**Background**

Casting, axle and palletising lines move parts of up to 260 kg between conveyors, pallets and machine tools. The plants run these lines round the clock and repair their own machines. They need a floor-standing, heavy-payload six-axis robot arm that covers a whole cell from one spot. About 400 arms a year are planned.

**Goals**

- Carry 260 kg on the tool flange at a reach of 3,100 mm, measured level from the upright axis to the wrist's centre.
- Turn a full circle about the upright axis, ±180°. Tilt the wrist at least 110° each way, and roll wrist and flange at least 300° each way.
- Reach 90°/s about the upright axis, 85°/s at shoulder and forearm, 105°/s in the wrist and 180°/s at the flange.
- Return to a taught point within ±0.3 mm.
- Hold the load when power fails, and know every axis's position when it returns.
- Have mechanical end stops for base, shoulder and forearm that catch the loaded arm at full speed.
- Let a fitter change any one motor without taking another drive apart.

**Constraints**

- Fixed to a level concrete floor within 1,350 mm square. Installed mass at most 2,400 kg, without the load.
- The turning body is at most 1,400 mm wide over its sides, so that arms can stand next to each other.
- Tool face to ISO 9409-1-200-6-M12. An 8 mm air line and a 24 V signal connection with two inputs and two outputs are available on the arm.
- The 400 V drive cabinet stands apart. One power cable and one signal cable come from it over the floor.
- Metal dust, coolant mist and wash-down: wrist to IP67, the rest to IP54.

The designer's answer:

**What 260 kg at 3.1 m asks of the shoulder**

The links are a 380 mm offset from the upright axis (J1), a 1,050 mm lower arm, and a forearm that runs 1,700 mm forward and 200 mm above the elbow. The flange lies another 270 mm on.

With the forearm level, the load pulls on the elbow with 260 × 9.81 × 1.97 = 5.0 kN m. The wrist adds about 1.9. The forearm, less what hangs behind the elbow, brings the sum to about 7.0 kN m.

About 615 kg rests on the elbow. With the lower arm 75° forward that is 615 × 9.81 × 1.01 = 6.1 kN m about the shoulder, or about 7.15 with the lower arm and rod.

**Keeping the forearm's moment off the shoulder drive**

The plain layout puts the forearm drive at the elbow. The shoulder then carries both moments, plus 133 kg of reducer and motor a metre out: about 15 kN m. That takes a reducer of twice the size, or a balancer to maintain.

A parallel linkage avoids both. The forearm drive (J3) sits at the shoulder and turns a 400 mm crank, and a rod tilts the forearm through an equal lever. The shoulder drive (J2) carries only the weight on the elbow and that of the lower arm and rod, so both axes take the same drive.

The price is a limited fold. The controller keeps J2 + J3 within ±64°, where crank and rod still stand 26° apart. The rod's force at 7.0 kN m is 7.0 / 0.4 = 17.5 kN with the two square, and 40 kN at that limit.

**Two equal drives on one line**

The drives face each other in the turret's cheeks. Each is a 220:1 cycloidal reducer rated at 7,000 N m, 17,500 at peak. A 40 N m servo gives 40 × 220 = 8,800 N m before losses. At 105°/s it runs at 17.5 × 220 = 3,850 rpm, under its 4,000.

The right reducer's case carries the lower arm and the left one's the crank. A 200 mm bearing between arm and crank lets each steady the other. Its outer ring floats, because the reducers already fix both links sideways.

The lower arm is an iron box with 15 mm walls. In its plain waist, 228 × 269 mm, J2's peak gives 17.5 kN m / 1.07 × 10⁶ mm³ = 16 MPa. The fork's floor is the harder place, since J1 twists the box there. It stays closed except for a round harness hole and a round-cornered notch for the elbow's lever. Its stress and fatigue must yet be calculated.

**A full turn that still ends on steel**

J1 needs a hollow reducer for the cables. A 24:80 gear pair ahead of a 57:1 unit gives 190:1 and 4,900 N m, with 12,250 at peak.

A fixed post as wide as the dog's 56 mm nose would cost 7.6° each way. So the dog pushes a slider 73.5 mm along two bars before it is stopped, which gives ±180° and one degree more. In an overrun the slider folds a steel tube: 97 kN over 80 mm takes 7.8 kJ, against about 6.9 in the loaded arm.

J2 and J3 end on 25 mm slugs of soft aluminium at a radius of 228 mm. Holding the arm's weight puts 31 kN on one, or 63 MPa, which it bears without yielding. Crushing one by 21 mm takes 2.3 kJ; J3 brings 1.9 at full speed, and J2's share is to be calculated. Tubes and slugs are renewed after an overrun.

**Three wrist drives behind the elbow**

Motors at the wrist would add 40 kg at 1.7 m, about 660 N m on a J3 with nothing to spare. Behind the elbow they give back about 110. Spur pairs bring them onto three nested shafts, and the reducers sit at the joints, so the shafts carry little torque.

The whole ratios are 194, 192 and 119:1. J5 is rated at 1,715 N m. Leaving out the hand's own weight, the load's 2,551 N may lie 670 mm from its axis, which is 400 mm ahead of the flange. The wrist castings are A356-T6 aluminium, as their weight counts at full reach.

**Pivots with hardly any play**

The elbow and both rod ends turn on pairs of tapered roller bearings, preloaded by shims and fed through grease nipples. Plain bushes would be simpler, but their wear would show at the flange.

The crank pin is held at one end only. At J3's peak with the linkage folded, 100 kN acts 49 mm from its support. On 75 mm that gives about 118 MPa, before the notch effect at its collar; fatigue there has to be worked out.

**Castings, a welded forearm and the gears**

At 400 a year, sand casting suits the large links: ductile iron for turret, arm, crank, rod and elbow. It asks for draft, 3 mm of stock on machined faces, and bosses no thicker than the wall can feed. The seats at shoulder, elbow and rod are ground true to each other.

The forearm could be one casting, but every cut on it would need machines that take 1.34 m. Two short cast-steel ends are turned first and welded to a 177.8 × 9.5 mm S355 tube. The seats are finished after stress relief. J3's peak puts about 90 MPa in the tube at its socket. The welds' fatigue still needs its own sum.

The spur gears are tempered 42CrMo4, finish-hobbed and nitrided. The bevel gears, reducers, motors and bearings are bought. The encoder caps, 1,200 of each size a year, are moulded.

**One harness through three turning axes**

The trunk rises through a pipe in J1 and is clamped untwisted at J1 = 0, high on a stand. About 680 mm of it shares the twist, some 260° a metre. The wrist branch runs inside the lower arm and crosses the elbow's axis between its bearings. Four D cells on the base keep the encoders' turn counts.

**Building it and changing a motor**

1. The base, the J1 drive and the turret go onto the anchored floor plate.
2. Arm, crank and rod are lowered between the cheeks as one, and a drive enters from each side.
3. The elbow follows, then the forearm, built on the bench, and the wrist.
4. The harness is drawn in and clamped from below upward, and the arm's cover closes it in.

Every motor has four flange screws and two plugs, and its pinion comes out with it. Its brake comes out too, so the arm must be propped before a J2 or J3 motor is taken off, and the wrist before one of its own. J1's motor lifts out upward, under the head of the cable stand. The stand must first be unscrewed and moved aside with its cables, as J2's branch runs through its ring.

**Verdicts and weak spots**

The model that follows still lacks the changes asked for below. All of them hold up its release.

- **Reach: met.** With J2 at 75° and J3 at −11° the wrist's centre is 3,101 mm out, as long as the fold stays at 64°. A shoulder offset of 370 mm would miss by 9 mm, and the 10 mm more load neither J2 nor J3.
- **Payload: carried, but slightly over the life rating at full reach.** J2 holds about 7,150 N m against a life rating of 7,000. J3 is at its rating, and a load centred 300 mm ahead of the flange adds 765 N m. Round-the-clock work held at full stretch will shorten reducer life. This stays open: the buyer must state overhang and hours at full reach, and too short a life calls for larger reducers.
- **Ranges: met.** J1 ±180°, wrist tilt ±125°, both rolls ±360°.
- **Speeds: met by the gearing, not shown under full load.** 100, 105, 95, 120, 120 and 200°/s from J1 to J6. At the brief's speeds no motor passes 3,630 of its 4,000 rpm. But lifting J2's 7.15 kN m at 85°/s takes 10.6 kW from a 5.5 kW motor, and J3's 7.0 takes 10.4, so every motor's torque at speed and heating must be worked out for the work cycle.
- **Repeatability: to be tested.** Play in the elbow's bearing cones alone is estimated to leave ±0.15 mm.
- **Holding without power: met.** The brakes hold 70 × 220 = 15.4 kN m at J2 and J3, against at most 7.8, and in the wrist at least 20 × 119 = 2.4, against 1.9. Position memory is provided; battery life is to be tested.
- **End stops: partly missed.** Tube and slug forces are calculated, not tested, and a full J1 overrun may bend the slider's bars and overstress the lower arm's fork. The linkage's fold has rubber buffers for jogging speed only; at full speed it relies on the controller. J1's tubes must fold at a lower force over a longer way, worked out from what bars and fork can bear, and the dog's nose must be longer, to stay on the slider all that way. Slugs that crush must replace the fold's buffers, sized for both axes at full speed; any fold they cost shortens the reach, and the shoulder must then move further forward to make it up.
- **Motor change: met for five motors**, with the arm or wrist propped. For J1's, whether the cables let the stand move far enough aside is to be tested. As a prop can slip or be forgotten, a plate on each motor warns that its brake comes out too and that the axis must first be propped or blocked; a spare motor carries one as well. Pins must also lock lower arm and crank to the turret, and how the lower arm's can pass the adapter's screws and the J2 stops has to be worked out; at the slugs' radius, with the load 300 mm ahead of the flange, the crank's pin takes (7.0 + 0.765) / 0.228 = 34 kN. If the motor is dead, a crane brings the arm to its pin with the brake released; the wrist is propped with its hand hanging straight down, where it cannot drop.
- **Footprint, mass and width: met.** 1,200 mm square, 2,135 kg and about 1,245 mm over the shoulder motors and their plugs. The depth of the twelve M20 anchors must be set to suit the plant's concrete.
- **Tool face: met.** Bolt circle, threads, 125 mm pilot and 250 mm rim are the standard's. At full tilt the rim passes the wrist's own flange by 8 mm. A 238 mm rim would pass it by 12, but a tool could then centre only in the pilot.
- **Air, signals and supply: met.** The 8 mm line and the 24 V socket end behind the elbow, and the base takes one power and one signal plug. The harness is one piece, so a broken core means drawing in a new one. Its life under J1's twist is to be tested.
- **IP67 and IP54: to be tested.** Turning exits have lip seals, fixed faces O-rings, gaskets or sealant.
- **J1's main bearing: to be confirmed with its supplier.** A hard stop tilts it with about 42 kN m.

design.py (build123d, millimetres) builds the pieces and their assembly, and ends with product, the parts list, where each made piece names the folder of its shop programs. Its other words: bodies: what moves as one, the first standing still; joins: how the copies of a body hold; joints: a tree, each at 0 in the pose drawn; after: joints that move first; stops: copies that meet at the end of a range; loops: pins that close a linkage; couples: gears, screws, belts and cables; followers: pushed along until they touch; cables: drawn only; order: each copy with the way it comes from, and how far; show: about six seconds of the product at work; stands: false if it is held, hung or bolted down; mounted: what a wall, door or bench holds; pushed: stays until it is moved on; carries: the load of its use; yearly: how many are made in a year; spec: the ratings, loads, sizes and flows of such a product; drives: what moves each axis; tools: tool points with their payload; harnesses: wires and cables with their ends, holds and runs, cut to length. Part 1 of 5:

FILE: design.py
"""Six-axis parallel-link arm, 260 kg at 3,100 mm, on its floor plate."""
import math
from collections import defaultdict, namedtuple
from contextlib import contextmanager
from functools import cache

from build123d import *

# In each link's own frame x points forward, y to the robot's left and z up.

# ---- Axes and pose
SHOULDER_X, SHOULDER_Z, ARM, CRANK = 380, 950, 1050, 400
FOREARM_Z, FOREARM, HAND = 200, 1700, 270
J1_POSE, J2_POSE = -119, -60
RANGES = {"J1": (-180, 180), "J2": (-75, 75), "J3": (-121, 90), "J4": (-360, 360), "J5": (-125, 125), "J6": (-360, 360)}  # J2 from upright, J3 from level
FOLD = 64  # the controller keeps J2 + J3 within this each way, which gives the reach
OVERRUN = 1  # the stops are met this many degrees beyond each limit
REDUCTION = {"J1": 57, "J2": 220, "J3": 220, "J4": 72, "J5": 96, "J6": 78}

# ---- Shop practice
STOCK, DRAFT, LEAD = 3, 1.5, 0.8  # machining stock on castings, draft, lead-in chamfer
PLAY, WIDE_PLAY, TIGHT, SNUG = 0.04, 0.2, 0.05, 0.012  # off a spigot, and off a large milled one; on a pressed pin; on a journal (k5)
PILOT_PLAY, HARD_PRESS, SHIM = 0.1, 0.08, 1  # on a milled seat for a reducer; on a fit that carries load; a shim's middle size
CUP_TIGHT, RING_TIGHT = 0.03, 0.02  # off the seat of a tapered bearing's cup (N7), and of a ball bearing's ring, which is trapped as well
SLIP = 0.02  # off a journal (g6) whose ring bears a load that keeps its direction, and off a dowel that slides in (h8)
PITCH = {3: 0.5, 4: 0.7, 5: 0.8, 6: 1, 8: 1.25, 10: 1.5, 12: 1.75, 16: 2, 20: 2.5}
CLEAR = {3: 3.4, 4: 4.5, 5: 5.5, 6: 6.6, 8: 9, 10: 11, 12: 13.5, 16: 17.5, 20: 22}
HEAD = {3: 5.5, 4: 7, 5: 8.5, 6: 10, 8: 13, 10: 16, 12: 18, 16: 24, 20: 30}  # ISO 4762
HEX_KEY = {3: 2.5, 4: 3, 5: 4, 6: 5, 8: 6, 10: 8, 12: 10, 16: 14, 20: 17}
KEYS = {20: (6, 6, 3.5), 24: (8, 7, 4), 35: (10, 8, 5), 40: (6, 6, 3.5), 65: (6, 6, 3.5)}  # DIN 6885 by shaft: width, height, depth in the shaft
TWIN_KEY, HUB_WALL, SET_SCREW_L = 18, 12, 8  # the hollow shafts of 40 and 65 take two small keys, opposite each other
KEY_TIGHT = 0.03  # off the width of a key seat (P9)
BACKLASH = 0.08  # in modules
TOOLING = 6.6  # holes that hold a casting on the mill
DOWELS = {8: 20, 12: 30}  # ISO 2338: length by diameter
DOWEL_FLOAT = 1  # each way along a slot

# ---- Floor plate and base
PLATE, PLATE_T, ANCHOR_PITCH, ANCHOR_L = 1200, 31.75, 370, 95
PAD_L, PAD_W, PAD_R, PAD_SHIFT = 296, 190, 374, 36
BASE_X, BASE_Y, FOOT_T, BASE_WALL_Z, BASE_H, BASE_WALL = 325, 308, 40, 168, 205, 24
FOOT_BOLT, FOOT_XY, FOOT_W = (272, 232), 252, 92  # each foot lies under both of its bolts
SHEET_T = 3.04
PANEL_W, PANEL_H, PANEL_T, PANEL_Z, PANEL_X = 320, 140, 4.76, 82, -335
SOCKETS = {"Power": (-33, -49, 130), "Signal": (33, -62, 103)}  # heavy-duty housings, sizes 24 B and 16 B: place on the panel, pitch of the screws
SOCKET_W, BATTERY_Y, AIR_SPOT = 36, 108, (33, 50)
EARTH_SPOT, LOCK_WASHER_T, LUG_T = (0, -124), 0.5, 0.8

# ---- J1 and turret, from the foot of the base
J1_CASE_D, J1_PILOT, J1_SPIGOT, J1_CASE_R, J1_CARRIER_R, J1_SCREWS = 516, 444, 140, 238, 170, 16
TABLE_Z, TABLE_TOP, TABLE_R, TABLE_BORE = 320, 375, 340, 410
DOG_X, DOG_Z, DOG_T, DOG_FOOT, DOG_TOP, DOG_HALF = 290, 294, 22, 259, 313, 84
DOG_NOSE, DOG_TIP, DOG_NOSE_HALF, DOG_NOSE_TOP, DOG_CORNER = 388, 432, 28, 280, 8
TURRET_FOOT_R, TURRET_FOOT_Z, TURRET_SCREW_R, TUB_R, TUB_Y, TUB_WALL = 318, 405, 298, 280, 245, 22
DECK_Z, DECK_TOP, J1_MOTOR_Z, J1_MOTOR_ANGLE = 460, 484, 490, 210
J1_MODULE, J1_TEETH, J1_GEAR_Z, J1_GEAR_SCREW_R = 3, (24, 80), 417, 63
PIPE_Z, PIPE_D = 175, 100
CHEEK_R, CHEEK_Y, CHEEK_BORE, CHEEK_INNER = 250, 292, 400, {1: 195, -1: 208}
STAND_Y, STAND_T = -76, 6.35

# ---- Shoulder
ADAPTER_T, ADAPTER_BOSS, ADAPTER_SCREW_R, JACKING = 33, 38, 226, 8
CASE_Y, CASE_D, CASE_T, CASE_PILOT, CASE_SCREW_R, CASE_SCREWS = 163, 395, 35, 345, 185, 16
CARRIER_D, CARRIER_Y, CARRIER_SCREW_R, CARRIER_SCREWS, CARRIER_DOWEL_R = 316, 290, 140, 20, 100
DISC_R, ARM_PARTING, ARM_RIGHT, ARM_LEFT, ARM_WAIST, ARM_WALL = 244, -125, -160, 170, 68, 15
ARM_FRONT, ARM_BACK, ARM_KNEE = 191, -78, 633
CRANK_Y, CRANK_BOSS, CRANK_BOSS_R = 76, (5, 85), 66
ROD_Y, ROD_HALF, ROD_EYE_R, ROD_KNEE, ROD_KINK, ROD_DEPTH, ROD_T = 130, 38, 69, 380, -118, 118, 52

# ---- Elbow and forearm, from the elbow's axis
FORK_IN, FORK_OUT, FORK_R, HUB_Y, HUB_R = 109, 212, 93, 104, 80
ELBOW_PIN_D, ELBOW_CONE_Y, CAP_D, CAP_T, CAP_SCREW_R = 80, 92, 170, 16, 64
LEVER_IN, LEVER_OUT, CONE_Y, CRANK_CONE_Y = (56, 88), (172, 202), 29, 27  # the cones' backs in the rod's upper and lower eye
GEARBOX_BACK, TUBE_X, TUBE_END, TUBE_R, TUBE_WALL = -175, 10, 1354, 88.9, 9.525
TUBE_FLANGE_R, TUBE_FLANGE_T, TUBE_SCREW_R, TUBE_SCREWS, TUBE_BORE, COLLAR_R = 130, 23, 116, 20, 150, 139
WRIST_MODULE, MOTOR_OFFSET, GEAR_W = 2, 96, 14
ELBOW_GEARS = {"J4": (26, 70, -110, 0), "J5": (32, 64, -128, 90), "J6": (38, 58, -146, -90)}  # pinion, wheel, x of the teeth, the motor's angle from the top

# ---- Wrist, from its centre
WRIST_PILOT, J4_SCREW_R, J4_FLANGE_T = 224, 124, 22
WRIST_X, WRIST_FLANGE_R, WRIST_FLANGE_T, WRIST_SCREW_R, WRIST_SCREWS, WRIST_DOWEL_R = -263, 120, 41, 104, 24, 89
NECK_R, HEAD_R, HEAD_RIGHT, HEAD_LEFT, J5_CARRIER_R, J5_SPIGOT = 64, 82, -75, 74, 67, 110
RING_R, RING_Y, DISC_Y, DISC_T, DISC_SCREW_R = 139, -130, -148, 21, 126
PRONG_IN, PRONG_FLOOR, PRONG_OUT, COVER_T = 77, 88, 118, 9.53
TRAIN_TEETH, TRAIN_Y = 33, 100
TRAIN_STEP = WRIST_MODULE * TRAIN_TEETH
BEVEL_MODULE, BIG_BEVEL, SMALL_BEVEL, BEVEL_SCREW, BEVEL_PIN = 2.5, 36, 22, 57, 36
NOSE_X, NOSE_R, J6_SCREW_R, J6_PILOT = 184, 98, 86, 150
FLANGE_D, FLANGE_T, FLANGE_WEB, FLANGE_SPIGOT, FLANGE_DOWEL_R = 250, 26, 8, 70, 68
TOOL_CIRCLE, TOOL_PILOT = 200, 125  # ISO 9409-1-200-6-M12

# ---- Bought units: bore, outside, width
Taper = namedtuple("Taper", "bore outside width cone cup shoulder")  # the widths of cone and cup, and the bore of the cup's shoulder, which clears the cage
ELBOW_BEARING, ROD_BEARING, CRANK_PIN_BEARING = Taper(70, 110, 25, 25, 19, 99), Taper(50, 90, 21.75, 20, 17, 80), Taper(65, 100, 23, 23, 17.5, 91)  # 32014, 30210, 32013
CRANK_BEARING, CAGE_ROOM = (200, 250, 24), 6  # 61840; the free depth behind a 32014
J4_BEARING, J5_BEARING, TAIL_BEARING, J6_BEARING = (65, 100, 18), (40, 68, 15), (40, 52, 7), (20, 32, 7)  # 6013, 6008, 61808, 61804
TILT_BEARING, CROSS_BEARING, IDLER_BEARING = (60, 78, 10), (20, 42, 12), (15, 35, 11)  # 61812, 6004, 6202
STEADY_BEARING, OUTER_STEADY_BEARING = (20, 27, 4), (35, 44, 5)  # 61704, 61707
PIPE_SEAL, ELBOW_SEAL, ROD_SEAL, WRIST_SEAL = (100, 120, 12), (80, 110, 10), (60, 90, 8), (60, 80, 8)
J4_SEAL, J5_SEAL, CRANK_PIN_SEAL = (80, 100, 10), (48, 62, 8), (75, 100, 10)
Motor = namedtuple("Motor", "square corners flange body length pilot circle screw shaft reach key tip crown skirt socket thread pitch seal")
MAIN_MOTOR = Motor(square=174, corners=230, flange=18, body=172, length=240, pilot=114.3, circle=200, screw=12, shaft=35, reach=79, key=50, tip=12, crown=58, skirt=20, socket=32, thread=40, pitch=1.5, seal=125)
WRIST_MOTOR = Motor(square=130, corners=165, flange=12, body=124, length=205, pilot=110, circle=145, screw=8, shaft=24, reach=58, key=40, tip=8, crown=38, skirt=18, socket=26, thread=17, pitch=1, seal=116)
CAP_H, CAP_WALL, BOARD_D, BOARD_Z, BOARD_HOLE_R, BOARD_T = 44, 3, 58, 8, 24, 1.6
GASKET_T, GASKET_GAP = 1, 0.8  # under the encoder caps
TRUNK_D, WRIST_BUNDLE_D, BRANCH_D = 35, 24, 20  # cable bundles
CORD, GLAND, GLAND_W = 2, 1.6, 2.8  # O-rings, and the depth and width of their grooves
Buffer = namedtuple("Buffer", "d height thread stud")
BUFFER = Buffer(50, 25, 10, 18)  # where the linkage folds

Hole = namedtuple("Hole", "at d depth kind pitch", defaults=("drill", 0))  # at: its mouth; kind: drill, tooling, flat, ream, bore, dowel, tap, tap through
Seat = namedtuple("Seat", "at d inner height fit mouth bevel", defaults=(0, STOCK, None, 0, False))  # a milled ring; at: its floor, which a bevel slopes by 45 degrees; fit: bore or spigot
Flat = namedtuple("Flat", "at length width height radius", defaults=(STOCK, 10))  # a milled pad or pocket; at: its floor
Oval = namedtuple("Oval", "at straight radius")  # the middle line of a milled O-ring groove; at: its floor
Gland = namedtuple("Gland", "at bore width depth")  # a round, milled O-ring groove; at: its mouth
Round = namedtuple("Round", "outside inside grooves", defaults=((), ()))  # a turned shape: (diameter, up to z) steps from z = 0; a cone adds its first diameter
Groove = namedtuple("Groove", "face floor start width")  # turned; face and floor are diameters
Shaft = namedtuple("Shaft", "stock start lead outside inside", defaults=((),))  # ground from stock; lead: the depth of its lead-in cones; steps as in Round
Teeth = namedtuple("Teeth", "module count start end")


# ---- Planes and patterns; z points out of the work
def level(z, way=1, x=0, y=0):
    return Plane((x, y, z), (1, 0, 0), (0, 0, way))


def side(y, way, x=0, z=0):
    return Plane((x, y, z), (1, 0, 0), (0, way, 0))


def end(x, way, y=0, z=0):
    return Plane((x, y, z), (0, 0, 1), (way, 0, 0))


def shifted(plane, x=0, y=0, z=0, turn=0):
    return Plane(plane.location * Pos(x, y, z) * Rot(0, 0, turn))


def polar(r, angle):
    return r * math.cos(math.radians(angle)), r * math.sin(math.radians(angle))


def ring(plane, r, angles, start=0):
    angles = [start + 360 * k / angles for k in range(angles)] if isinstance(angles, int) else angles
    return [shifted(plane, *polar(r, a)) for a in angles]


def radial(r, z, angle=0):
    return Plane((*polar(r, angle), z), (0, 0, 1), (*polar(1, angle), 0))


def mirrored(points):
    return [*points, *[(x, -y, *r) for x, y, *r in reversed(points)]]


def tapped(planes, size, depth, through=False):
    return [Hole(p, size, depth, "tap through" if through else "tap", PITCH[size]) for p in planes]


def cleared(planes, size, grip, sunk=0):
    """Screw holes from the heads' seats, counterbored or spot-faced from `sunk` above them."""
    return [Hole(p.offset(sunk), HEAD[size] + 2, sunk, "flat") for p in planes if sunk] + [Hole(p, CLEAR[size], grip) for p in planes]


def ports(planes, depth):
    """M10x1 grease ports."""
    return [Hole(p, 10, depth, "tap through", 1) for p in planes]


def grease_way(port, depth):
    """The M10x1 seat of a nipple, and the hole that leads on from it."""
    return [Hole(port, 10, 7, "tap", 1), Hole(port, 5, depth)]


def tooling(planes, depth, d=TOOLING):
    return [Hole(p, d, depth, "tooling") for p in planes]


def dowelled(face, r, d, angle=0):
    """The blind, reamed hole for the dowel that clocks a flange"""
    return Hole(shifted(face, *polar(r, angle)), d, DOWELS[d] / 2 + 1, "dowel")


def dowel_slot(face, r, d, angle=0):
    """The radial slot for a reducer's dowel, which clocks the flange and leaves the centring to the pilot"""
    depth = DOWELS[d] / 2 + 1
    return Flat(shifted(shifted(face, turn=angle), r, 0, -depth), d + 2 * DOWEL_FLOAT, d + PLAY, depth, d / 2 - 1)


def cup_seat(face, bearing, seal, depth):
    """A tapered bearing's seat behind the mouth for its seal, which the cup passes freely."""
    return [Seat(face.offset(-seal[2]), seal[1], seal[1] - 38, seal[2], "bore", seal[2]), Seat(face.offset(-depth), bearing[1] - CUP_TIGHT, seal[1] - 38, depth - seal[2], "bore")]


def witness(plane):
    """One of the two dimples that line up at an axis's zero"""
    return Hole(plane.offset(1), 3, 2.5)


# ---- Features
def outline(points):
    """A polygon of (x, y) or (x, y, corner radius)."""
    with BuildSketch() as sketch:
        Polygon(*[p[:2] for p in points], align=None)
        for x, y, *r in points:
            if r:
                fillet(sketch.vertices().sort_by_distance((x, y, 0))[0], r[0])
    return sketch.sketch


def disc(r, x=0, y=0):
    with BuildSketch() as sketch:
        with Locations((x, y)):
            Circle(r)
    return sketch.sketch


def oblong(x0, x1, y0, y1, *r):
    return outline([(x0, y0, *r), (x1, y0, *r), (x1, y1, *r), (x0, y1, *r)])


def raised(sketch, plane, height, draft=0, edge=0):
    """A sketch drawn out from a plane, with draft and a rounded far edge."""
    way = plane.z_dir * math.copysign(1, height)
    face = (plane * sketch).face()
    with BuildPart() as part:
        extrude(face if face.normal_at().dot(way) > 0 else -face, abs(height), taper=draft)
        if edge:
            fillet(part.faces().sort_by(Axis((0, 0, 0), way))[-1].edges(), edge)
    return part.part


def upright(sketch, z0, z1, draft=0, edge=0):
    return raised(sketch, level(z0), z1 - z0, draft, edge)


def across(sketch, y0, y1, draft=0, edge=0):
    """A side view (x, z) drawn out from y0 to y1."""
    return raised(sketch, side(y0, -1), y0 - y1, draft, edge)


def spun(points, plane=Plane.XY):
    """A half section (r, z) revolved about the plane's z."""
    with BuildPart() as part:
        revolve(Plane.XZ * outline(points), Axis.Z)
    return part.part.moved(plane.location)


def barrel(r, z0, z1, plane=Plane.XY, bore=0):
    return spun([(bore, z0), (r, z0), (r, z1), (bore, z1)], plane)


def tap_drill(hole):
    """Diameter and full depth of the hole before tapping, or before reaming for a dowel."""
    if hole.kind == "dowel":
        return hole.d - 0.1, hole.depth + 1
    return round(hole.d - hole.pitch + 0.01, 1), hole.depth + (2 * hole.pitch if hole.kind == "tap" else 0)


def cutter(cut):
    """The room that a hole, seat, flat, gland or oval takes out."""
    if isinstance(cut, Gland):
        return barrel(cut.bore / 2 + cut.width, -cut.depth, 0.5, cut.at, cut.bore / 2)
    if isinstance(cut, Flat):
        return raised(oblong(-cut.length / 2, cut.length / 2, -cut.width / 2, cut.width / 2, cut.radius), cut.at, cut.height + 0.5)
    if isinstance(cut, Oval):
        with BuildPart() as channel:
            with BuildSketch(cut.at):
                SlotCenterToCenter(cut.straight, 2 * cut.radius + GLAND_W)
                SlotCenterToCenter(cut.straight, 2 * cut.radius - GLAND_W, mode=Mode.SUBTRACT)
            extrude(amount=GLAND + 0.5)
        return channel.part
    r = cut.d / 2
    if isinstance(cut, Seat):
        i, top, m = cut.inner / 2, cut.height + 0.5, cut.mouth
        wall = [(r, m - LEAD), (r + LEAD, m), (r, m)] if m and cut.fit == "bore" else []
        core = [(i, m), (i - LEAD, m), (i, m - LEAD)] if m and cut.fit == "spigot" else []
        return spun([(i, 0), (r, (i - r) * cut.bevel), *wall, (r, top), (i, top), *core], cut.at)
    if cut.kind in ("tap", "dowel"):
        d, depth = tap_drill(cut)
        return spun([(0, 0), (r, 0), (r, -cut.depth), (d / 2, -cut.depth), (d / 2, -depth), (0, -depth - 0.3 * d)], cut.at)
    return spun([(0, 0), (r, 0), (r, -cut.depth), (0, -cut.depth - (0.3 * cut.d if cut.kind in ("drill", "tooling") else 0))], cut.at)


def machined(blank, cuts):
    with BuildPart() as part:
        add(blank)
        for cut in cuts:
            if not isinstance(cut, Hole):
                add(cutter(cut), mode=Mode.SUBTRACT)
        for flat in (True, False):
            if holes := [cutter(c) for c in cuts if isinstance(c, Hole) and (c.kind == "flat") == flat]:
                add(holes, mode=Mode.SUBTRACT)
    return part.part


def cored(body, cores):
    with BuildPart() as part:
        add(body)
        for core in cores:
            add(core, mode=Mode.SUBTRACT)
    return part.part


def common(first, second):
    with BuildPart() as part:
        add(first)
        add(second, mode=Mode.INTERSECT)
    return part.part


def blended(first, second, radius):
    """Two bodies joined with a fillet where they meet."""
    with BuildPart() as part:
        add(first)
        add(second)
        fillet(part.edges(Select.NEW), radius)
    return part.part


def contour(steps, way):
    """The (r, z) line of turned steps, outside (way 1) or inside (-1), with a chamfer on every corner that stands out."""
    points, z0 = [], 0
    for k, (d, z1, *cone) in enumerate(steps):
        d0, before, after = (*cone, d)[0], [s[0] for s in steps[max(k - 1, 0):k]], [(*s[2:], s[0])[0] for s in steps[k + 1:k + 2]]
        drops = [way * (own - other[0]) / 2 if other else LEAD for own, other in ((d0, before), (d, after))]
        a, b = [min(max(drop, 0), LEAD) if d and not cone else 0 for drop in drops]
        for point in [(d0 / 2 - way * a, z0), (d0 / 2, z0 + a), (d / 2, z1 - b), (d / 2 - way * b, z1)]:
            if not points or math.dist(point, points[-1]) > 1e-6:
                points.append(point)
        z0 = z1
    return points


def turned(shape):
    inside = shape.inside or [(0, shape.outside[-1][1])]
    grooves = [barrel(g.face / 2 + math.copysign(0.5, g.face - g.floor), g.start, g.start + g.width, bore=g.floor / 2) for g in shape.grooves]
    return cored(spun(contour(shape.outside, 1) + contour(inside, -1)[::-1]), grooves)


def half_tooth(module, count, r):
    """Half the angle that a 20 degree involute tooth spans at radius r."""
    pressure = math.radians(20)
    at = math.acos(min(1, module * count / 2 * math.cos(pressure) / r))
    return math.degrees((math.pi / 2 - BACKLASH) / count + math.tan(pressure) - pressure - math.tan(at) + at)


def tooth_gaps(teeth):
    """The room round a toothed rim, with a tooth on +x."""
    m, n = teeth.module, teeth.count
    root, tip = m * (n / 2 - 1.25), m * (n / 2 + 1.1)
    foot = max(root + 0.3 * m, m * n / 2 * math.cos(math.radians(20)))
    edges = []
    for k in range(n):
        at = lambda r, s, tooth=k, more=0: Vector(polar(r, tooth * 360 / n + s * (half_tooth(m, n, r) + more)))
        edges += [Edge.make_three_point_arc(*[at(r, s) for r in (foot, (foot + tip) / 2, tip)]) for s in (-1, 1)]
        floor = [at(foot, 1), at(root, 1, k, 14 / n), at(root, -1, k + 1, 14 / n), at(foot, -1, k + 1)]
        edges += [Edge.make_line(a, b) for a, b in [(at(tip, -1), at(tip, 1)), *zip(floor, floor[1:])]]
    with BuildPart() as gaps:
        extrude(level(teeth.start) * Face(Wire.make_circle(tip + m), [Wire(edges)]), teeth.end - teeth.start, dir=(0, 0, 1))
    return gaps.part


def keyway_top(shaft):
    _, height, depth = KEYS[shaft]
    return shaft / 2 - depth + height + 0.3


def keyways(shaft, z0, z1, twin=False):
    return upright(oblong(-keyway_top(shaft) * twin, keyway_top(shaft), -KEYS[shaft][0] / 2, KEYS[shaft][0] / 2), z0, z1)


def gear(shape, teeth, holes=(), keyed=0, twin=False):
    with BuildPart() as part:
        add(machined(turned(shape), holes))
        add(tooth_gaps(teeth), mode=Mode.SUBTRACT)
        if keyed:
            add(keyways(keyed, 0, shape.outside[-1][1], twin), mode=Mode.SUBTRACT)
    return part.part


def key(shaft, length, less=0):
    with BuildPart() as part:
        with BuildSketch():
            SlotOverall(length, KEYS[shaft][0] - less)
        extrude(amount=KEYS[shaft][1])
    return part.part


def key_seat(shaft, z, angle=0):
    return radial(shaft / 2 - KEYS[shaft][2], z, angle)


def twin_seats(shaft, z):
    return [key_seat(shaft, z, angle) for angle in (0, 180)]


def twin_keyed(body, shaft, z):
    return cored(body, [key(shaft, TWIN_KEY, KEY_TIGHT).moved(seat.location) for seat in twin_seats(shaft, z)])


def key_screw_taps(shaft, z):
    """In a hub, for the set screws that are tightened onto its two keys."""
    return tapped([radial(shaft / 2 + HUB_WALL, z, angle) for angle in (0, 180)], 6, HUB_WALL + 1, True)


# ---- Floor plate
ANCHORS = [level(PLATE_T, 1, i * ANCHOR_PITCH / 2, j * ANCHOR_PITCH / 2) for i in (-3, -1, 1, 3) for j in (-3, -1, 1, 3) if 3 in (abs(i), abs(j))]
FLOOR_PLATE_CUTS = cleared(ANCHORS, 20, PLATE_T)
FOOT_PAD_CUTS = tapped([level(PLATE_T, 1, sum(FOOT_BOLT) / 2**0.5 - PAD_R, PAD_SHIFT + s * (FOOT_BOLT[0] - FOOT_BOLT[1]) / 2**0.5) for s in (1, -1)], 20, PLATE_T, True)
FLOOR_PLATE = mirrored([(PLATE / 2, PLATE / 2, 6), (-PLATE / 2, PLATE / 2, 6)])
FOOT_PAD = mirrored([(PAD_W / 2, PAD_L / 2, 6), (-PAD_W / 2, PAD_L / 2, 6)])


def make_floor_plate():
    return machined(upright(outline(FLOOR_PLATE), 0, PLATE_T), FLOOR_PLATE_CUTS)


def make_foot_pad():
    return machined(upright(outline(FOOT_PAD), 0, PLATE_T), FOOT_PAD_CUTS)


# ---- Base
CORNERS = [(1, 1), (-1, 1), (-1, -1), (1, -1)]
FOOT_BOLTS = [level(FOOT_T, 1, i * x, j * y) for i, j in CORNERS for x, y in (FOOT_BOLT, FOOT_BOLT[::-1])]
J1_CARRIER_SCREWS = ring(level(BASE_WALL_Z + 2, -1), J1_CARRIER_R, J1_SCREWS, 180 / J1_SCREWS)
PANEL_FACE = end(PANEL_X, -1, 0, PANEL_Z)
PANEL_HOLES = [(x, y) for x in (-62, 62) for y in (-147, -49, 49, 147)]
BASE_EARTH = end(-270, -1, -112, 112)
STOP_Z, STOP_H, STOP_WEB, STOP_EAR, STOP_REACH, SLIDER_T, SLIDER_EDGE = 178, 76.2, 50, 40, 165, 76.2, 400
STOP_SCREWS = [end(PANEL_X - STOP_WEB, -1, y, STOP_Z + 20) for y in (-135, -45, 45, 135)]
BASE_CUTS = [
    dowel_slot(level(BASE_H), J1_CARRIER_R, 12), witness(radial(270.5, BASE_H - 18)), Flat(shifted(level(STOP_Z + STOP_H), PANEL_X + 18, turn=90), PANEL_W + 20, 50),
    *[Flat(level(0, -1, i * FOOT_XY, j * FOOT_XY), FOOT_W + 8, FOOT_W + 8) for i, j in CORNERS],
    Seat(level(BASE_H), 446, 80), Seat(level(BASE_H - 7), J1_SPIGOT + PILOT_PLAY, 80, 7, "bore", 7), Seat(level(PIPE_Z), PIPE_D, 60, BASE_H - 7 - PIPE_Z, "bore"),
    *[Hole(p.offset(4), 42, 4, "flat") for p in FOOT_BOLTS], *[Hole(p, 24, FOOT_T) for p in FOOT_BOLTS],
    *cleared(J1_CARRIER_SCREWS, 16, BASE_H - BASE_WALL_Z - 2, 3), *tapped([shifted(PANEL_FACE, *p) for p in PANEL_HOLES], 6, 14),
    *tapped([p.offset(-STOP_WEB) for p in STOP_SCREWS], 16, 36, True), *tapped([BASE_EARTH], 4, 8),
    *tooling([level(FOOT_T + 3, 1, i * 308, j * 192) for i, j in CORNERS], FOOT_T + 6)]


def base_plan(inset):
    """A square with its corners scooped out for the foot bolts."""
    x, y, a, b = BASE_X - 2 - inset, BASE_Y - 2 - inset, 178 - inset, 240 - inset / 2
    quarter = [(x, a, 24), (b, a, 40), (a, b, 40), (a, y, 24)]
    return outline(mirrored(quarter + [(-u, v, r) for u, v, r in reversed(quarter)]))


def base_body():
    with BuildPart() as body:
        add(upright(oblong(-BASE_X, BASE_X, -BASE_Y, BASE_Y, 36), 3, FOOT_T + 2, DRAFT, 6))
        add(upright(base_plan(0), 3, BASE_WALL_Z, DRAFT, 14))
        add(spun([(0, 160), (280, 160), (280, BASE_WALL_Z + 1), (272, BASE_WALL_Z + 3, 5), (269, BASE_H - 3, 10), (220, BASE_H - 3), (219, BASE_H + STOCK), (0, BASE_H + STOCK)]))
        add([raised(oblong(-FOOT_W / 2, FOOT_W / 2, -FOOT_W / 2, FOOT_W / 2, 20), level(3, -1, i * FOOT_XY, j * FOOT_XY), 3 + STOCK, 5) for i, j in CORNERS])
        add(upright(oblong(BASE_X - 20, BASE_X + 14, -26, 26, 8), 3, 84, DRAFT, 4))  # locating lug
        add(upright(oblong(PANEL_X, -BASE_X + 20, -PANEL_W / 2 - 2, PANEL_W / 2 + 2), 3, PANEL_Z + PANEL_H / 2 + 2))  # panel frame
        add(upright(oblong(PANEL_X, PANEL_X + 36, -PANEL_W / 2 - 2, PANEL_W / 2 + 2), PANEL_Z, STOP_Z + STOP_H + STOCK))  # wall for the J1 stop
    return body.part


def base_cores():
    with BuildPart() as core:
        add(upright(base_plan(BASE_WALL), 3, BASE_WALL_Z - BASE_WALL, DRAFT, 10))
        add(spun([(0, 100), (246, 100), (244, BASE_WALL_Z, 12), (45.5, BASE_WALL_Z, 4), (45.5, BASE_H + STOCK), (0, BASE_H + STOCK)]))
        add(raised(oblong(-53, 53, -136, 136, 12), PANEL_FACE, -60))
        add(raised(oblong(-12, 70, -12, 12, 6), BASE_EARTH, -20), mode=Mode.SUBTRACT)
        add(upright(oblong(BASE_X - 40, BASE_X + 24, -19, 19), 3, 38, 0, 5))  # drain under the lug
    return [core.part]


def make_base():
    return machined(cored(base_body(), base_cores()), BASE_CUTS)


PANEL = mirrored([(PANEL_H / 2, PANEL_W / 2, 6), (-PANEL_H / 2, PANEL_W / 2, 6)])
SOCKET_HOLES = {name: [(i * 16, j * pitch / 2) for i, j in CORNERS] for name, (*_, pitch) in SOCKETS.items()}
BATTERY_HOLES, CLAMP_BRACKET_HOLES, CLAMP_BRACKET_Z = [(-42, 0), (42, 0)], [(-12, 48), (-12, 63)], 42
PANEL_WINDOWS = [[(x + i * SOCKET_W / 2, y + j * (pitch - 17) / 2, 2) for i, j in CORNERS] for x, y, pitch in SOCKETS.values()]
PANEL_ROUNDS = [*[(*p, CLEAR[6]) for p in PANEL_HOLES], (0, BATTERY_Y, 14), (*AIR_SPOT, 16.4)]
PANEL_CUTS = [*tapped([level(PANEL_T, 1, x + u, y + v) for name, (x, y, _) in SOCKETS.items() for u, v in SOCKET_HOLES[name]], 4, PANEL_T, True),
              *tapped([level(PANEL_T, 1, x, y + BATTERY_Y) for x, y in BATTERY_HOLES], 4, PANEL_T, True), *tapped([level(PANEL_T, 1, *EARTH_SPOT)], 4, PANEL_T, True),
              *tapped([level(PANEL_T, 1, *p) for p in CLAMP_BRACKET_HOLES], 6, PANEL_T, True)]


def make_connector_panel():
    with BuildPart() as panel:
        extrude(outline(PANEL), PANEL_T)
        for opening in [*map(outline, PANEL_WINDOWS), *[disc(d / 2, x, y) for x, y, d in PANEL_ROUNDS]]:
            extrude(opening, PANEL_T, mode=Mode.SUBTRACT)
    return machined(panel.part, PANEL_CUTS)


CABLE_PIPE = Round([(PIPE_D + HARD_PRESS, 26), (101.6, 274), (PIPE_D, 298)], [(88.9, 298)])
BUSH_FLANGE = 14
PIPE_BUSH = Round([(PIPE_D, BUSH_FLANGE), (CABLE_PIPE.inside[0][0] + 0.15, 38)], [(78, 12, 92), (78, 38)])  # a bell mouth for the harness at each end of the pipe


def make_cable_pipe():
    return turned(CABLE_PIPE)


def make_pipe_bush():
    return turned(PIPE_BUSH)


# ---- Turntable, stop dog and J1 gears
TABLE_SCREWS = ring(level(TABLE_TOP - 19), J1_CASE_R, J1_SCREWS)
TURRET_ANGLES = [a for a in range(-162, 181, 18) if abs(a) != 72]
DOG_SCREWS = [end(DOG_X + DOG_T, 1, y, DOG_Z) for y in (-62, -26, 26, 62)]
TABLE_GLAND, TABLE_CORD = Gland(level(TABLE_TOP), 430, 5.4, 3.1), 4  # seals the grease of J1 under the turret
TABLE_DOWEL = dowelled(level(TABLE_TOP), TURRET_SCREW_R, 12, 9)
TURNTABLE_CUTS = [
    TABLE_DOWEL, dowel_slot(level(TABLE_Z, -1), J1_CASE_R, 12, -180 / J1_SCREWS),
    Seat(level(TABLE_TOP), 644, 396), Seat(level(TABLE_TOP - 8), TABLE_BORE + 10, 380, 8, "bore", 8), TABLE_GLAND,
    Seat(level(TABLE_Z, -1), 524, 396), Seat(level(TABLE_Z + 8, -1), J1_PILOT + PILOT_PLAY, 396, 8, "bore", 8), Flat(level(TABLE_Z - 4, -1, DOG_X + 11), 22, 250, TABLE_Z - 2 - DOG_FOOT),
    *cleared(TABLE_SCREWS, 16, TABLE_TOP - 19 - TABLE_Z, 19), *tapped(ring(level(TABLE_TOP), TURRET_SCREW_R, TURRET_ANGLES), 16, 30),
    *tapped([p.offset(-DOG_T) for p in DOG_SCREWS], 16, 36, True), *tapped(ring(level(357), 329, (7, -7)), 8, 16), *tooling(ring(level(TABLE_TOP + STOCK), 329, 6, 30), 60)]


def turntable_body():
    low, top, r = TABLE_Z + 2, TABLE_TOP + STOCK, TABLE_BORE / 2
    with BuildPart() as body:
        loft([level(low) * oblong(225, DOG_X + 5, -104, 104, 6), level(DOG_FOOT) * oblong(225, DOG_X + STOCK, -DOG_HALF, DOG_HALF, 6)])  # lug for the stop dog
        add(spun([(0, low), (J1_CASE_D / 2 + 7, low), (J1_CASE_D / 2 + 9, DOG_FOOT), (0, DOG_FOOT)]), mode=Mode.SUBTRACT)
        add(spun([(r, low), (r + 1, TABLE_Z - STOCK), (258, TABLE_Z - STOCK), (260, low), (TABLE_R, low), (TABLE_R - 1, 356, 4), (320, 357, 3), (318, top), (r + 2, top)]))
        add([raised(oblong(TABLE_R - 12, TABLE_R + 10, -14, 14, 5), shifted(level(low), turn=a), 28, 3, 3) for a in (75, -75)])
    return body.part


def make_turntable():
    return machined(turntable_body(), TURNTABLE_CUTS)


STOP_DOG_CUTS = [Flat(end(DOG_X, -1, 0, (DOG_FOOT + DOG_TOP) / 2), 64, 2 * DOG_HALF + 8, STOCK + 1), *cleared(DOG_SCREWS, 16, DOG_T, STOCK)]


def stop_dog_body():
    front = DOG_X + DOG_T
    with BuildPart() as body:
        add(upright(oblong(DOG_X - STOCK - 1, front + STOCK, -DOG_HALF, DOG_HALF, 5), DOG_FOOT, DOG_TOP, DRAFT, 2))
        add(upright(outline(mirrored([(DOG_TIP, DOG_NOSE_HALF, DOG_CORNER), (DOG_NOSE, DOG_NOSE_HALF, 30), (front - 2, DOG_HALF - 6)])), DOG_FOOT, DOG_NOSE_TOP, DRAFT))
        loft([end(x, 1) * outline(mirrored([(top, 9, 3), (DOG_FOOT + 8, 11)])) for x, top in ((front - 2, DOG_TOP - 3), (DOG_TIP - 8, DOG_NOSE_TOP - 1))])  # rib
    return body.part


def make_stop_dog():
    return machined(stop_dog_body(), STOP_DOG_CUTS)


def slider_travel(beyond):
    """How far the corner of the dog's nose has pushed the slider when J1 is so many degrees beyond 180."""
    c, s = polar(1, beyond)
    return SLIDER_T / 2 + (DOG_TIP - DOG_CORNER) * s + (DOG_NOSE_HALF - DOG_CORNER) * c + DOG_CORNER


# The J1 stop, in the base's frame: from either side the dog pushes a slider along two bars, so that J1 keeps its full turn.
SLIDER_TRAVEL = round(slider_travel(OVERRUN), 1)
WRAPPED_BUSH_BORE = 25  # shaft diameter
WRAPPED_BUSH_OD = 28  # housing bore
WRAPPED_BUSH_L = 25  # length
WRAPPED_BUSH_WALL = 1.5  # wall thickness
WRAPPED_BUSH_CH = 1  # length of the 20 degree lead-in outside
STOP_BAR_D, STOP_BAR_Z = WRAPPED_BUSH_BORE, STOP_Z + 50  # the slider runs on dry, PTFE-lined bushes
CRUSH_D, CRUSH_BORE, CRUSH_L, CRUSH_SOCKET, CRUSH_FLOOR = 48.3, 41.9, 120, (42.5, 8), 14
STOP_GAP = SLIDER_TRAVEL + SLIDER_T / 2 + CRUSH_L + CRUSH_FLOOR
STOP_BARS = [(-SLIDER_EDGE - x, STOP_BAR_Z) for x in (26, 78)]
STOP_PINS = [level(STOP_Z + STOP_H, 1, x, STOP_GAP + STOP_EAR / 2) for x, _ in STOP_BARS]
STOP_BRACKET = mirrored([(PANEL_X, STOP_GAP + STOP_EAR, 4), (PANEL_X - STOP_REACH, STOP_GAP + STOP_EAR, 6), (PANEL_X - STOP_REACH, STOP_GAP, 6), (PANEL_X - STOP_WEB, STOP_GAP, 14)])
STOP_BRACKET_CUTS = [*[Hole(side(s * (STOP_GAP + STOP_EAR), s, *p), STOP_BAR_D, STOP_EAR, "ream") for p in STOP_BARS for s in (1, -1)], *cleared(STOP_SCREWS, 16, STOP_WEB),
                     *[hole for p in STOP_PINS for hole in (Hole(p, 6, 48), Hole(level(STOP_Z, -1, p.origin.X, p.origin.Y), 7, STOP_H - 48))]]
STOP_SLIDER = [(-SLIDER_EDGE - 10, STOP_BAR_Z - 22, 6), (-SLIDER_EDGE, STOP_BAR_Z - 10, 6), (-SLIDER_EDGE, DOG_NOSE_TOP + 8, 6), (-SLIDER_EDGE - 44, DOG_NOSE_TOP + 8, 12),
               (PANEL_X - STOP_REACH, STOP_BAR_Z + 12, 12), (PANEL_X - STOP_REACH, STOP_BAR_Z - 22, 12)]
STOP_SLIDER_CUTS = [Hole(level(SLIDER_T, 1, *p), WRAPPED_BUSH_OD, SLIDER_T, "bore") for p in STOP_BARS]
STOP_BAR = Shaft(25.4, 0, 0.2, [(STOP_BAR_D - 0.08, 2 * (STOP_GAP + STOP_EAR))])  # f7 over its hard chrome
STOP_BAR_CUTS = [Hole(radial(STOP_BAR.stock / 2, STOP_EAR / 2, 90), 6, STOP_BAR.stock)]
CRUSH_TUBE_CUTS = [Hole(radial(CRUSH_D / 2, CRUSH_L - 12, a), 6, 5) for a in range(0, 360, 90)]  # they start the first fold
CRUSH_HUB = Round([(48, CRUSH_FLOOR), (CRUSH_SOCKET[0] + TIGHT, CRUSH_FLOOR + CRUSH_SOCKET[1] - 1)], [(STOP_BAR_D, CRUSH_FLOOR + CRUSH_SOCKET[1] - 1)])
CRUSH_HUB_CUTS = tapped([radial(24, CRUSH_FLOOR / 2)], 6, 12.5, True)

# The J2 and J3 stops: slugs of soft aluminium that lie along a circle round the shoulder. One bears the loaded arm's weight (31 kN) without yielding.
# An overrun upsets it, and it is then renewed: 71 to 155 kN over 21 mm take 2.3 kJ within the reducers' momentary torque, and J3 brings 1.9 at full speed.
SLUG_D, SLUG_L, SLUG_THREAD, SLUG_STUD = 25, 50, 8, 12
SLUG_R, SLUG_Y, SLUG_ANGLE = 228, 180, 15  # the angle from the middle of a slug to the middle of its block on the turret
STOP_SLUG = Round([(SLUG_THREAD, SLUG_STUD), (SLUG_D, SLUG_STUD + SLUG_L)], grooves=[Groove(SLUG_THREAD, 6.2, SLUG_STUD - 2.65, 2.65)])


def make_wrapped_bush_bush():
    lead = WRAPPED_BUSH_CH * math.tan(math.radians(20))
    with BuildPart() as bush:
        Cylinder(WRAPPED_BUSH_OD / 2, WRAPPED_BUSH_L, align=(Align.CENTER, Align.CENTER, Align.MIN))
        chamfer(bush.edges().filter_by(GeomType.CIRCLE), WRAPPED_BUSH_CH, lead, reference=bush.faces().filter_by(GeomType.CYLINDER)[0])
        Cylinder(WRAPPED_BUSH_BORE / 2, 3 * WRAPPED_BUSH_L, mode=Mode.SUBTRACT)
        chamfer(bush.edges().filter_by(GeomType.CIRCLE).filter_by(lambda e: abs(e.radius - WRAPPED_BUSH_BORE / 2) < 0.01), 0.2 * WRAPPED_BUSH_WALL)
        with Locations((0, -WRAPPED_BUSH_OD / 2, 0)):
            Box(0.1 + 0.008 * WRAPPED_BUSH_OD, WRAPPED_BUSH_OD, 3 * WRAPPED_BUSH_L, mode=Mode.SUBTRACT)  # the joint
    return bush.part


def make_crush_tube():
    return machined(cored(barrel(CRUSH_D / 2, 0, CRUSH_L, bore=CRUSH_BORE / 2), [barrel(CRUSH_SOCKET[0] / 2, 0, CRUSH_SOCKET[1])]), CRUSH_TUBE_CUTS)


def make_crush_tube_hub():
    return machined(turned(CRUSH_HUB), CRUSH_HUB_CUTS)


def make_stop_slug():
    return turned(STOP_SLUG)


def slug_foot(angle, sense):
    """From the shoulder's axis, where a slug stands that has its middle at this angle; x points outward, z along the circle."""
    return Rot(0, -angle, 0) * Pos(SLUG_R, 0, -sense * SLUG_L / 2)


def stop_block(angle, y0, y1):
    """On a cheek of the turret, with each end square to a slug."""
    c, s = polar(1, SLUG_ANGLE)
    return across(outline(mirrored([(r, (r * s - SLUG_L / 2) / c, 3) for r in (245, 206)])), y0, y1).moved(Pos(SHOULDER_X, 0, SHOULDER_Z) * Rot(0, -angle, 0))


def make_stop_bracket():
    return machined(upright(outline(STOP_BRACKET), STOP_Z, STOP_Z + STOP_H), STOP_BRACKET_CUTS)


def make_stop_slider():
    return machined(upright(outline(STOP_SLIDER), 0, SLIDER_T), STOP_SLIDER_CUTS)


def make_stop_bar():
    return machined(drive_shaft(STOP_BAR), STOP_BAR_CUTS)


CENTRE_GEAR = Round([(J1_MODULE * (J1_TEETH[1] + 2), 30)], [(110, 14), (200, 30)])
CENTRE_TEETH = Teeth(J1_MODULE, J1_TEETH[1], 0, 30)
CENTRE_SCREWS = ring(level(14), J1_GEAR_SCREW_R, 6)
CENTRE_GEAR_CUTS = cleared(CENTRE_SCREWS, 8, 14)
COLLAR = 8  # from a motor's flange to the shoulder on its shaft
J1_PINION = Round([(56, 33), (J1_MODULE * (J1_TEETH[0] + 2), 67), (56, 72)], [(MAIN_MOTOR.shaft, 72)])
J1_PINION_TEETH = Teeth(J1_MODULE, J1_TEETH[0], 33, 67)


def make_centre_gear():
    return gear(CENTRE_GEAR, CENTRE_TEETH, CENTRE_GEAR_CUTS)


def make_j1_pinion():
    return gear(J1_PINION, J1_PINION_TEETH, keyed=MAIN_MOTOR.shaft)


# ---- Turret
J1_MOTOR_XY = polar(J1_MODULE * sum(J1_TEETH) / 2, J1_MOTOR_ANGLE)
J1_MOTOR_FACE = shifted(level(J1_MOTOR_Z), *J1_MOTOR_XY, turn=J1_MOTOR_ANGLE - 90)
TURRET_SCREWS = ring(level(TURRET_FOOT_Z), TURRET_SCREW_R, TURRET_ANGLES)

CHEEKS = {s: side(s * CHEEK_Y, s, SHOULDER_X, SHOULDER_Z) for s in (1, -1)}
FORK_PADS = [side(s * (CHEEK_Y + 8), s, x, 462) for s in (1, -1) for x in (152, 368)]
STAND_HOLES = [(x, STAND_Y - 38) for x in (12, 46)]
WALL_TAPS = [*[side(TUB_Y, 1, x, z) for x in (-14, 4) for z in (500, 612)], side(-TUB_Y, -1, 20, 490), side(1 - CHEEK_Y, -1, 213, 514)]
FLOOR_CLIP = level(TURRET_FOOT_Z, 1, 205, ROD_Y)  # the J3 cable passes under the rod here
DECK_PORTS = [level(DECK_TOP, 1, 90, 70), level(DECK_TOP, 1, -110, 195)]
J2_BLOCK, J3_LUGS = -103, (-8, 33)  # the angles of the stops inside the right cheek and the left
J2_SLUGS = {s: Plane(Pos(SHOULDER_X, -SLUG_Y, SHOULDER_Z) * slug_foot(J2_BLOCK + s * SLUG_ANGLE, s) * level(0, s).location) for s in (1, -1)}


def cheek_rim(s, r, angle, y):
    x, z = polar(r, angle)
    return Plane((SHOULDER_X + x, s * y, SHOULDER_Z + z), (-z, 0, x), (x, 0, z))


INDEX_ANGLE = 56
INDEX_SEAT, INDEX_HOLES = cheek_rim(-1, CHEEK_R + 2, INDEX_ANGLE, CHEEK_INNER[-1] + 13), [(-16, 0), (16, 0)]
INDEX_SCREWS = [shifted(INDEX_SEAT, *p) for p in INDEX_HOLES]
INDEX_PLATE = [(-24, 10, 3), (-24, -16, 3), (-2, -16), (0, -12), (2, -16), (24, -16, 3), (24, 10, 3)]  # its notch is J2's zero
CHEEK_DOWELS = {s: dowelled(face, ADAPTER_SCREW_R, 12, 90 * s) for s, face in CHEEKS.items()}
# The two reducers and the crank's bearing share one axis: in turret, adapter, arm and crank, the seats on it are ground true to each other
CHEEK_SEATS = [(Seat(face, 2 * CHEEK_R + 4, 380), Seat(face.offset(-31), CHEEK_BORE, 370, 31, "bore", 31)) for face in CHEEKS.values()]
TURRET_CUTS = [
    *CHEEK_DOWELS.values(), *tapped(J2_SLUGS.values(), SLUG_THREAD, SLUG_STUD + 2), *tapped(INDEX_SCREWS, 4, 10), witness(cheek_rim(1, 245, J3_LUGS[0], CASE_Y + 12)),
    dowelled(level(TABLE_TOP, -1), TURRET_SCREW_R, 12, -9),
    Seat(level(TABLE_TOP - 6, -1), 434, 376), Seat(level(TABLE_TOP, -1), 642, 440), Seat(level(TABLE_TOP, -1), 460, TABLE_BORE + 10 - WIDE_PLAY, 6, "spigot", 6),
    Seat(level(DECK_Z + PIPE_SEAL[2], -1), PIPE_SEAL[1], 80, PIPE_SEAL[2], "bore", PIPE_SEAL[2]),
    Flat(J1_MOTOR_FACE, 168, 168, STOCK, 17), Seat(J1_MOTOR_FACE.offset(-10), MAIN_MOTOR.pilot, 70, 10, "bore", 10),
    *CHEEK_SEATS[0], *CHEEK_SEATS[1], *[hole for face in CHEEKS.values() for hole in tapped(ring(face, ADAPTER_SCREW_R, 12, 15), 12, 24)],
    *cleared(TURRET_SCREWS, 16, TURRET_FOOT_Z - TABLE_TOP), *tapped(ring(J1_MOTOR_FACE, MAIN_MOTOR.circle / 2, 4, 45), 12, 20),
    *tapped([shifted(p, x) for p in FORK_PADS for x in (-30, 0, 30)], 12, 18), *tapped([level(DECK_TOP, 1, *p) for p in STAND_HOLES], 8, 16),
    *tapped([*WALL_TAPS, FLOOR_CLIP], 6, 12), *ports(DECK_PORTS, DECK_TOP - DECK_Z), *tooling(ring(level(TURRET_FOOT_Z), TURRET_SCREW_R, (27, 99, 153, -153, -99, -27)), 31)]


def tub(inset):
    """The turret's tub, or with an inset the room in it: round behind, flat at the sides, leaning out in front."""
    y, cheek, r = TUB_Y - inset, CHEEK_Y - 1 - inset, TUB_R - inset
    floor = TURRET_FOOT_Z if inset else TABLE_TOP + 8
    rim = [(900, 1300), (-320, 1300)] if inset else [(700, 730), (600, 830), (560, 1008), (112, 1008, 40), (45, 975, 40), (-60, 820, 40), (-60, 600, 45), (-320, 600)]
    with BuildPart() as part:
        with BuildSketch(level(floor)):
            Circle(r)
            Rectangle(2 * r, 2 * y, mode=Mode.INTERSECT)
            add(outline(mirrored([(900, cheek), (98 + 0.4 * inset, cheek, 14), (40 + 0.4 * inset, y, 14), (-60, y)])))
        extrude(amount=900)
        front = outline(mirrored([(460 - 1.1 * inset, 220 - 0.4 * inset, 16), (380 - 1.1 * inset, 302 - 0.4 * inset), (-900, 302)]))
        extrude(level(TABLE_TOP) * front, 1100, dir=(0.485, 0, 1), mode=Mode.INTERSECT)
        add(across(outline([(-320, floor), (326, floor), (700, floor + 128), *rim]), -320, 320), mode=Mode.INTERSECT)
        if not inset:  # the front is blended into the underside, and its rim is rounded
            for low, high, radius in ((420, 445, 12), (770, 805, 6)):
                fillet(part.edges().filter_by_position(Axis.X, 420, 700).filter_by_position(Axis.Z, low, high), radius)
    return part.part


def turret_body():
    with BuildPart() as body:
        add(tub(0))
        add(spun([(0, TABLE_TOP - 6 - STOCK), (213, TABLE_TOP - 6 - STOCK), (214, TABLE_TOP - STOCK), (TURRET_FOOT_R, TABLE_TOP - STOCK), (TURRET_FOOT_R, TURRET_FOOT_Z, 5), (0, TURRET_FOOT_Z)]))
        for s, face in CHEEKS.items():
            add(barrel(CHEEK_R, -TUB_WALL, STOCK, face))
        add([raised(oblong(-52, 52, -22, 22, 6), p.offset(-12), 12, 5) for p in FORK_PADS])
        add(tub(TUB_WALL), mode=Mode.SUBTRACT)
        add(across(outline([(-200, 600), (62, 600, 45), (62, 1100), (-200, 1100)]), -320, -150), mode=Mode.SUBTRACT)  # the right wall ends sooner
        add(raised(oblong(500, 700, -122, 122, 30), radial(170, 0, 160), 150), mode=Mode.SUBTRACT)  # notch for the rod's knee
        for s, face in CHEEKS.items():
            add(spun([(0, 0), (CHEEK_R, 0), (CHEEK_R, CHEEK_INNER[s] - CHEEK_Y, 5), (0, CHEEK_INNER[s] - CHEEK_Y)], face))
        left = side(0, -1, SHOULDER_X, SHOULDER_Z)
        add(stop_block(J2_BLOCK, -CHEEK_INNER[-1] - 6, -CASE_Y - 4))
        add(raised(oblong(-26, 26, -11, 11, 3), INDEX_SEAT, -8))
        add(across(oblong(-37, -6, 725, 822, 5), TUB_Y - 2, TUB_Y + 4, 5, 1.5))  # pad for the rating plate
        for angle in J3_LUGS:  # the crank's slugs meet these lugs, which have a window between them
            add(stop_block(angle, CHEEK_INNER[1] + 6, CASE_Y + 4))
        add(raised(oblong(-232, -150, -48, 48, 24), Plane(left.location * radial(190, 0, 12.5).location), 70), mode=Mode.SUBTRACT)
        with BuildSketch(level(TURRET_FOOT_Z)):  # deck over the gears
            Circle(TUB_R - 6)
            add(oblong(-300, 62, 6 - TUB_Y, TUB_Y - 6), mode=Mode.INTERSECT)
            Circle(164)
        extrude(amount=DECK_TOP - TURRET_FOOT_Z)
        add(raised(oblong(-83, 83, -83, 83, 16), J1_MOTOR_FACE.offset(-10), 10 + STOCK))
        add(upright(oblong(-125, 170, ROD_Y - 33, ROD_Y + 33, 12), DECK_TOP + 1, DECK_TOP - 14, 0, 4), mode=Mode.SUBTRACT)  # trough for the rod's knee
    return body.part


def turret_cores():
    with BuildPart() as room:
        with BuildSketch(level(TURRET_FOOT_Z)):
            Circle(TUB_R - TUB_WALL)
            add(oblong(-300, 40, TUB_WALL - TUB_Y, TUB_Y - TUB_WALL), mode=Mode.INTERSECT)
        extrude(amount=DECK_Z - TURRET_FOOT_Z)
        add(barrel(142, TABLE_TOP - 10, DECK_Z))
        add(upright(oblong(-140, 170, ROD_Y - 48, ROD_Y + 48, 20), DECK_Z + 1, DECK_Z - 7), mode=Mode.SUBTRACT)
        add(barrel(192, TABLE_TOP - 10, TABLE_TOP + 6))
        add(barrel(54, DECK_Z - 1, DECK_TOP + 20))
        add([barrel(52, -40, 20, J1_MOTOR_FACE), barrel(34, -125, -40, J1_MOTOR_FACE)])
    r, stock = CHEEK_BORE / 2, 2 * STOCK  # cored bores of this size need more to clean up
    bores = [spun([(0, 10), (r - stock, 10), (r - stock, stock - 27), (r + 4, -31), (r + 4, -135), (0, -135)], face) for face in CHEEKS.values()]
    return [room.part, *bores, across(oblong(-32, 22, 636, 708, 8), TUB_Y - 30, TUB_Y + 10)]


def make_turret():
    return machined(cored(turret_body(), turret_cores()), TURRET_CUTS)


def make_index_plate():
    return machined(upright(outline(INDEX_PLATE), 0, SHEET_T), cleared([level(SHEET_T, 1, *p) for p in INDEX_HOLES], 4, SHEET_T))


# ---- Motor adapters on the cheeks
ADAPTER_SCREWS = ring(level(ADAPTER_T - 13), ADAPTER_SCREW_R, 12, 15)
CARRIER_BOLTS = ring(level(ADAPTER_BOSS), CARRIER_SCREW_R, CARRIER_SCREWS)
ADAPTER_PORTS = ring(level(ADAPTER_BOSS), 106, (90, -90))
ADAPTER_CLIPS = ring(level(ADAPTER_T), 222, (60, -60))
ADAPTER_SEATS = [Seat(level(0, -1), 2 * CHEEK_R + 6, CHEEK_BORE - PLAY, 10, "spigot", 10), Seat(level(CARRIER_Y - CHEEK_Y, -1), CARRIER_D, 90, 8, "bore", 8)]
ADAPTER_SLOT = Flat(level(DOWELS[12] / 2 + 1, -1, ADAPTER_SCREW_R), 16, 12 + PLAY, DOWELS[12] / 2 + 1, 5)  # the cheek's dowel takes the torque, and leaves the centring to the spigot
ADAPTER_CUTS = [
    *[Flat(shifted(shifted(level(ADAPTER_T - 3), turn=a), 228), 62, 11, 3, 5.4) for a in (180, 54)], *tapped(ring(level(ADAPTER_T), 228, (157, -157, 36, -36)), 6, 12),
    *ADAPTER_SEATS, ADAPTER_SLOT, dowel_slot(level(CARRIER_Y - CHEEK_Y, -1), CARRIER_DOWEL_R, 12),
    Seat(level(ADAPTER_BOSS), 356, 90), Seat(level(ADAPTER_BOSS - 10), MAIN_MOTOR.pilot, 70, 10, "bore", 10),
    *cleared(ADAPTER_SCREWS, 12, ADAPTER_T - 13, 13), *cleared(CARRIER_BOLTS, 20, ADAPTER_BOSS + 2), *ports(ADAPTER_PORTS, ADAPTER_BOSS + 2),
    *tapped(ring(level(ADAPTER_BOSS), MAIN_MOTOR.circle / 2, 4, 45), 12, 22), *tapped(ADAPTER_CLIPS, 6, 12), *tapped(ring(level(ADAPTER_T - 7), 189, (90, 210, 330)), JACKING, ADAPTER_T + 3, True)]


def adapter_body():
    top = ADAPTER_BOSS + STOCK
    return spun([(50, -STOCK), (50.5, -5), (154, -5), (155, -10), (202, -10), (203, -STOCK), (CHEEK_R + 0.5, -STOCK), (CHEEK_R - 0.5, ADAPTER_T, 4), (206, ADAPTER_T, 3), (202, ADAPTER_T - 7, 3), (178, ADAPTER_T - 7, 3), (174, top), (52, top)])


def make_adapter():
    return machined(adapter_body(), ADAPTER_CUTS)


# ---- Lower arm, upright on the shoulder's axis
ARM_BOSS_H = 8
ARM_BOSS_T, ARM_PAD_W = 19, 16  # the bosses are cored from behind and the pads inside are narrow, so that the wall feeds them
ARM_BOSSES = [side(ARM_RIGHT - ARM_BOSS_H, -1, x, z) for x, z in ((95, 772), (9, 828), (51, 680), (-41, 736), (150, 300), (70, 310), (-10, 320))]
ARM_RECESSES = [p.offset(-ARM_BOSS_T) for p in (*ARM_BOSSES, side(ARM_RIGHT - ARM_BOSS_H, -1, 134, 405))]  # behind the bosses, and where the ribs meet
ARM_CLIPS = [Plane((158, -25, 470), (0, 1, 0), (-1, 0, 0)), Plane((140, 66, 680), (0, 1, 0), (-1, 0, -0.29))]  # inside the front wall
HAND_HOLES, ARM_COVER_Z, ARM_COVER_Y = ((0, 470), (20, 640)), 570, 20
ARM_COVER = mirrored([(165, 122, 12), (-165, 122, 12)])
ARM_COVER_HOLES = [(x, y) for x in (-148, 0, 148) for y in (-106, 106)]
FORK_FACES = {s: side(s * FORK_OUT, s, 0, ARM) for s in (1, -1)}
ARM_STOPS = {s: Plane(Rot(0, -limit - s * OVERRUN, 0) * Pos(-SHOULDER_X, 0, -SHOULDER_Z) * p.offset(SLUG_L).location) for (s, p), limit in zip(J2_SLUGS.items(), RANGES["J2"][::-1])}
NOTCH_LEAN, NOTCH_R = 28, 18  # the notch for the elbow's lever has round corners
HARNESS_HOLE, HARNESS_HOLE_R = Plane(Pos(54, 30, 886) * Rot(0, -23.5, 0)), 32  # in the fork's floor, which closes the box against twist
ARM_EARTH = end(158, -1, 24, 478)
FORK_PORT_Y = 182
FORK_PORTS = [Plane(side(s * FORK_PORT_Y, -1, 0, ARM).location * radial(FORK_R - drafted, 0, 200).location) for s, drafted in ((1, 6), (-1, 1.5))]  # each feeds an elbow bearing through its pin
SPARE_TAP = side(ARM_LEFT, 1, 9, 921)  # for a user's hose clip; a screw blanks it
ARM_TAPS = [side(ARM_RIGHT, -1, x, 475) for x in (15, 75)]
LINK_SLOTS = {s: dowel_slot(side(s * CASE_Y, s), CASE_SCREW_R, 12, 180 / CASE_SCREWS) for s in (1, -1)}  # of the crank and of the arm
LINK_SEATS = {s: (Seat(side(s * CASE_Y, s), 416, 330), Seat(side(s * (CASE_Y - 32), s), CASE_PILOT, 310, 32, "bore", 32)) for s in (1, -1)}  # for their reducers
ARM_SPIGOT = Seat(side(CRANK_Y, 1), 242, CRANK_BEARING[0] + RING_TIGHT, CRANK_BEARING[2] - 1, "spigot", CRANK_BEARING[2] - 1)
LOWER_ARM_CUTS = [
    LINK_SLOTS[-1], *tapped([ARM_EARTH], 4, 8), *[hole for p in FORK_PORTS for hole in grease_way(p, FORK_R - ELBOW_PIN_D / 2)], witness(side(ARM_RIGHT, -1, *polar(CHEEK_R + 4, INDEX_ANGLE))),
    *LINK_SEATS[-1], Seat(side(CRANK_Y + CRANK_BEARING[2] - 1, 1), 216, 140), ARM_SPIGOT, *tapped([SPARE_TAP], 8, 18), *tapped(ARM_TAPS, 6, 9),
    *[c for face in FORK_FACES.values() for c in (Seat(face, 196, 60), Seat(face.offset(-72), ELBOW_PIN_D, 50, 72, "bore", 72), *tapped(ring(face, CAP_SCREW_R, 6), 8, 20))],
    *tapped(ring(side(-CASE_Y, -1), CASE_SCREW_R, CASE_SCREWS), 12, 24), *tapped(ARM_BOSSES, 10, ARM_BOSS_T + 1, True),
    *tooling(ring(side(ARM_RIGHT, -1), 226, (-20, 200, 270)), 36), *tooling([side(y, s, x, 930) for y, s in ((ARM_RIGHT, -1), (ARM_LEFT, 1)) for x in (-45, 40)], 63)]


def arm_back(z, y):
    """A place on the drafted back of the arm."""
    lean = math.radians(DRAFT)
    return Plane((ARM_BACK + (y - ARM_PARTING) * math.tan(lean), y, z), (0, 0, 1), (-math.cos(lean), math.sin(lean), 0))


ARM_COVER_FACE = arm_back(ARM_COVER_Z, ARM_COVER_Y)
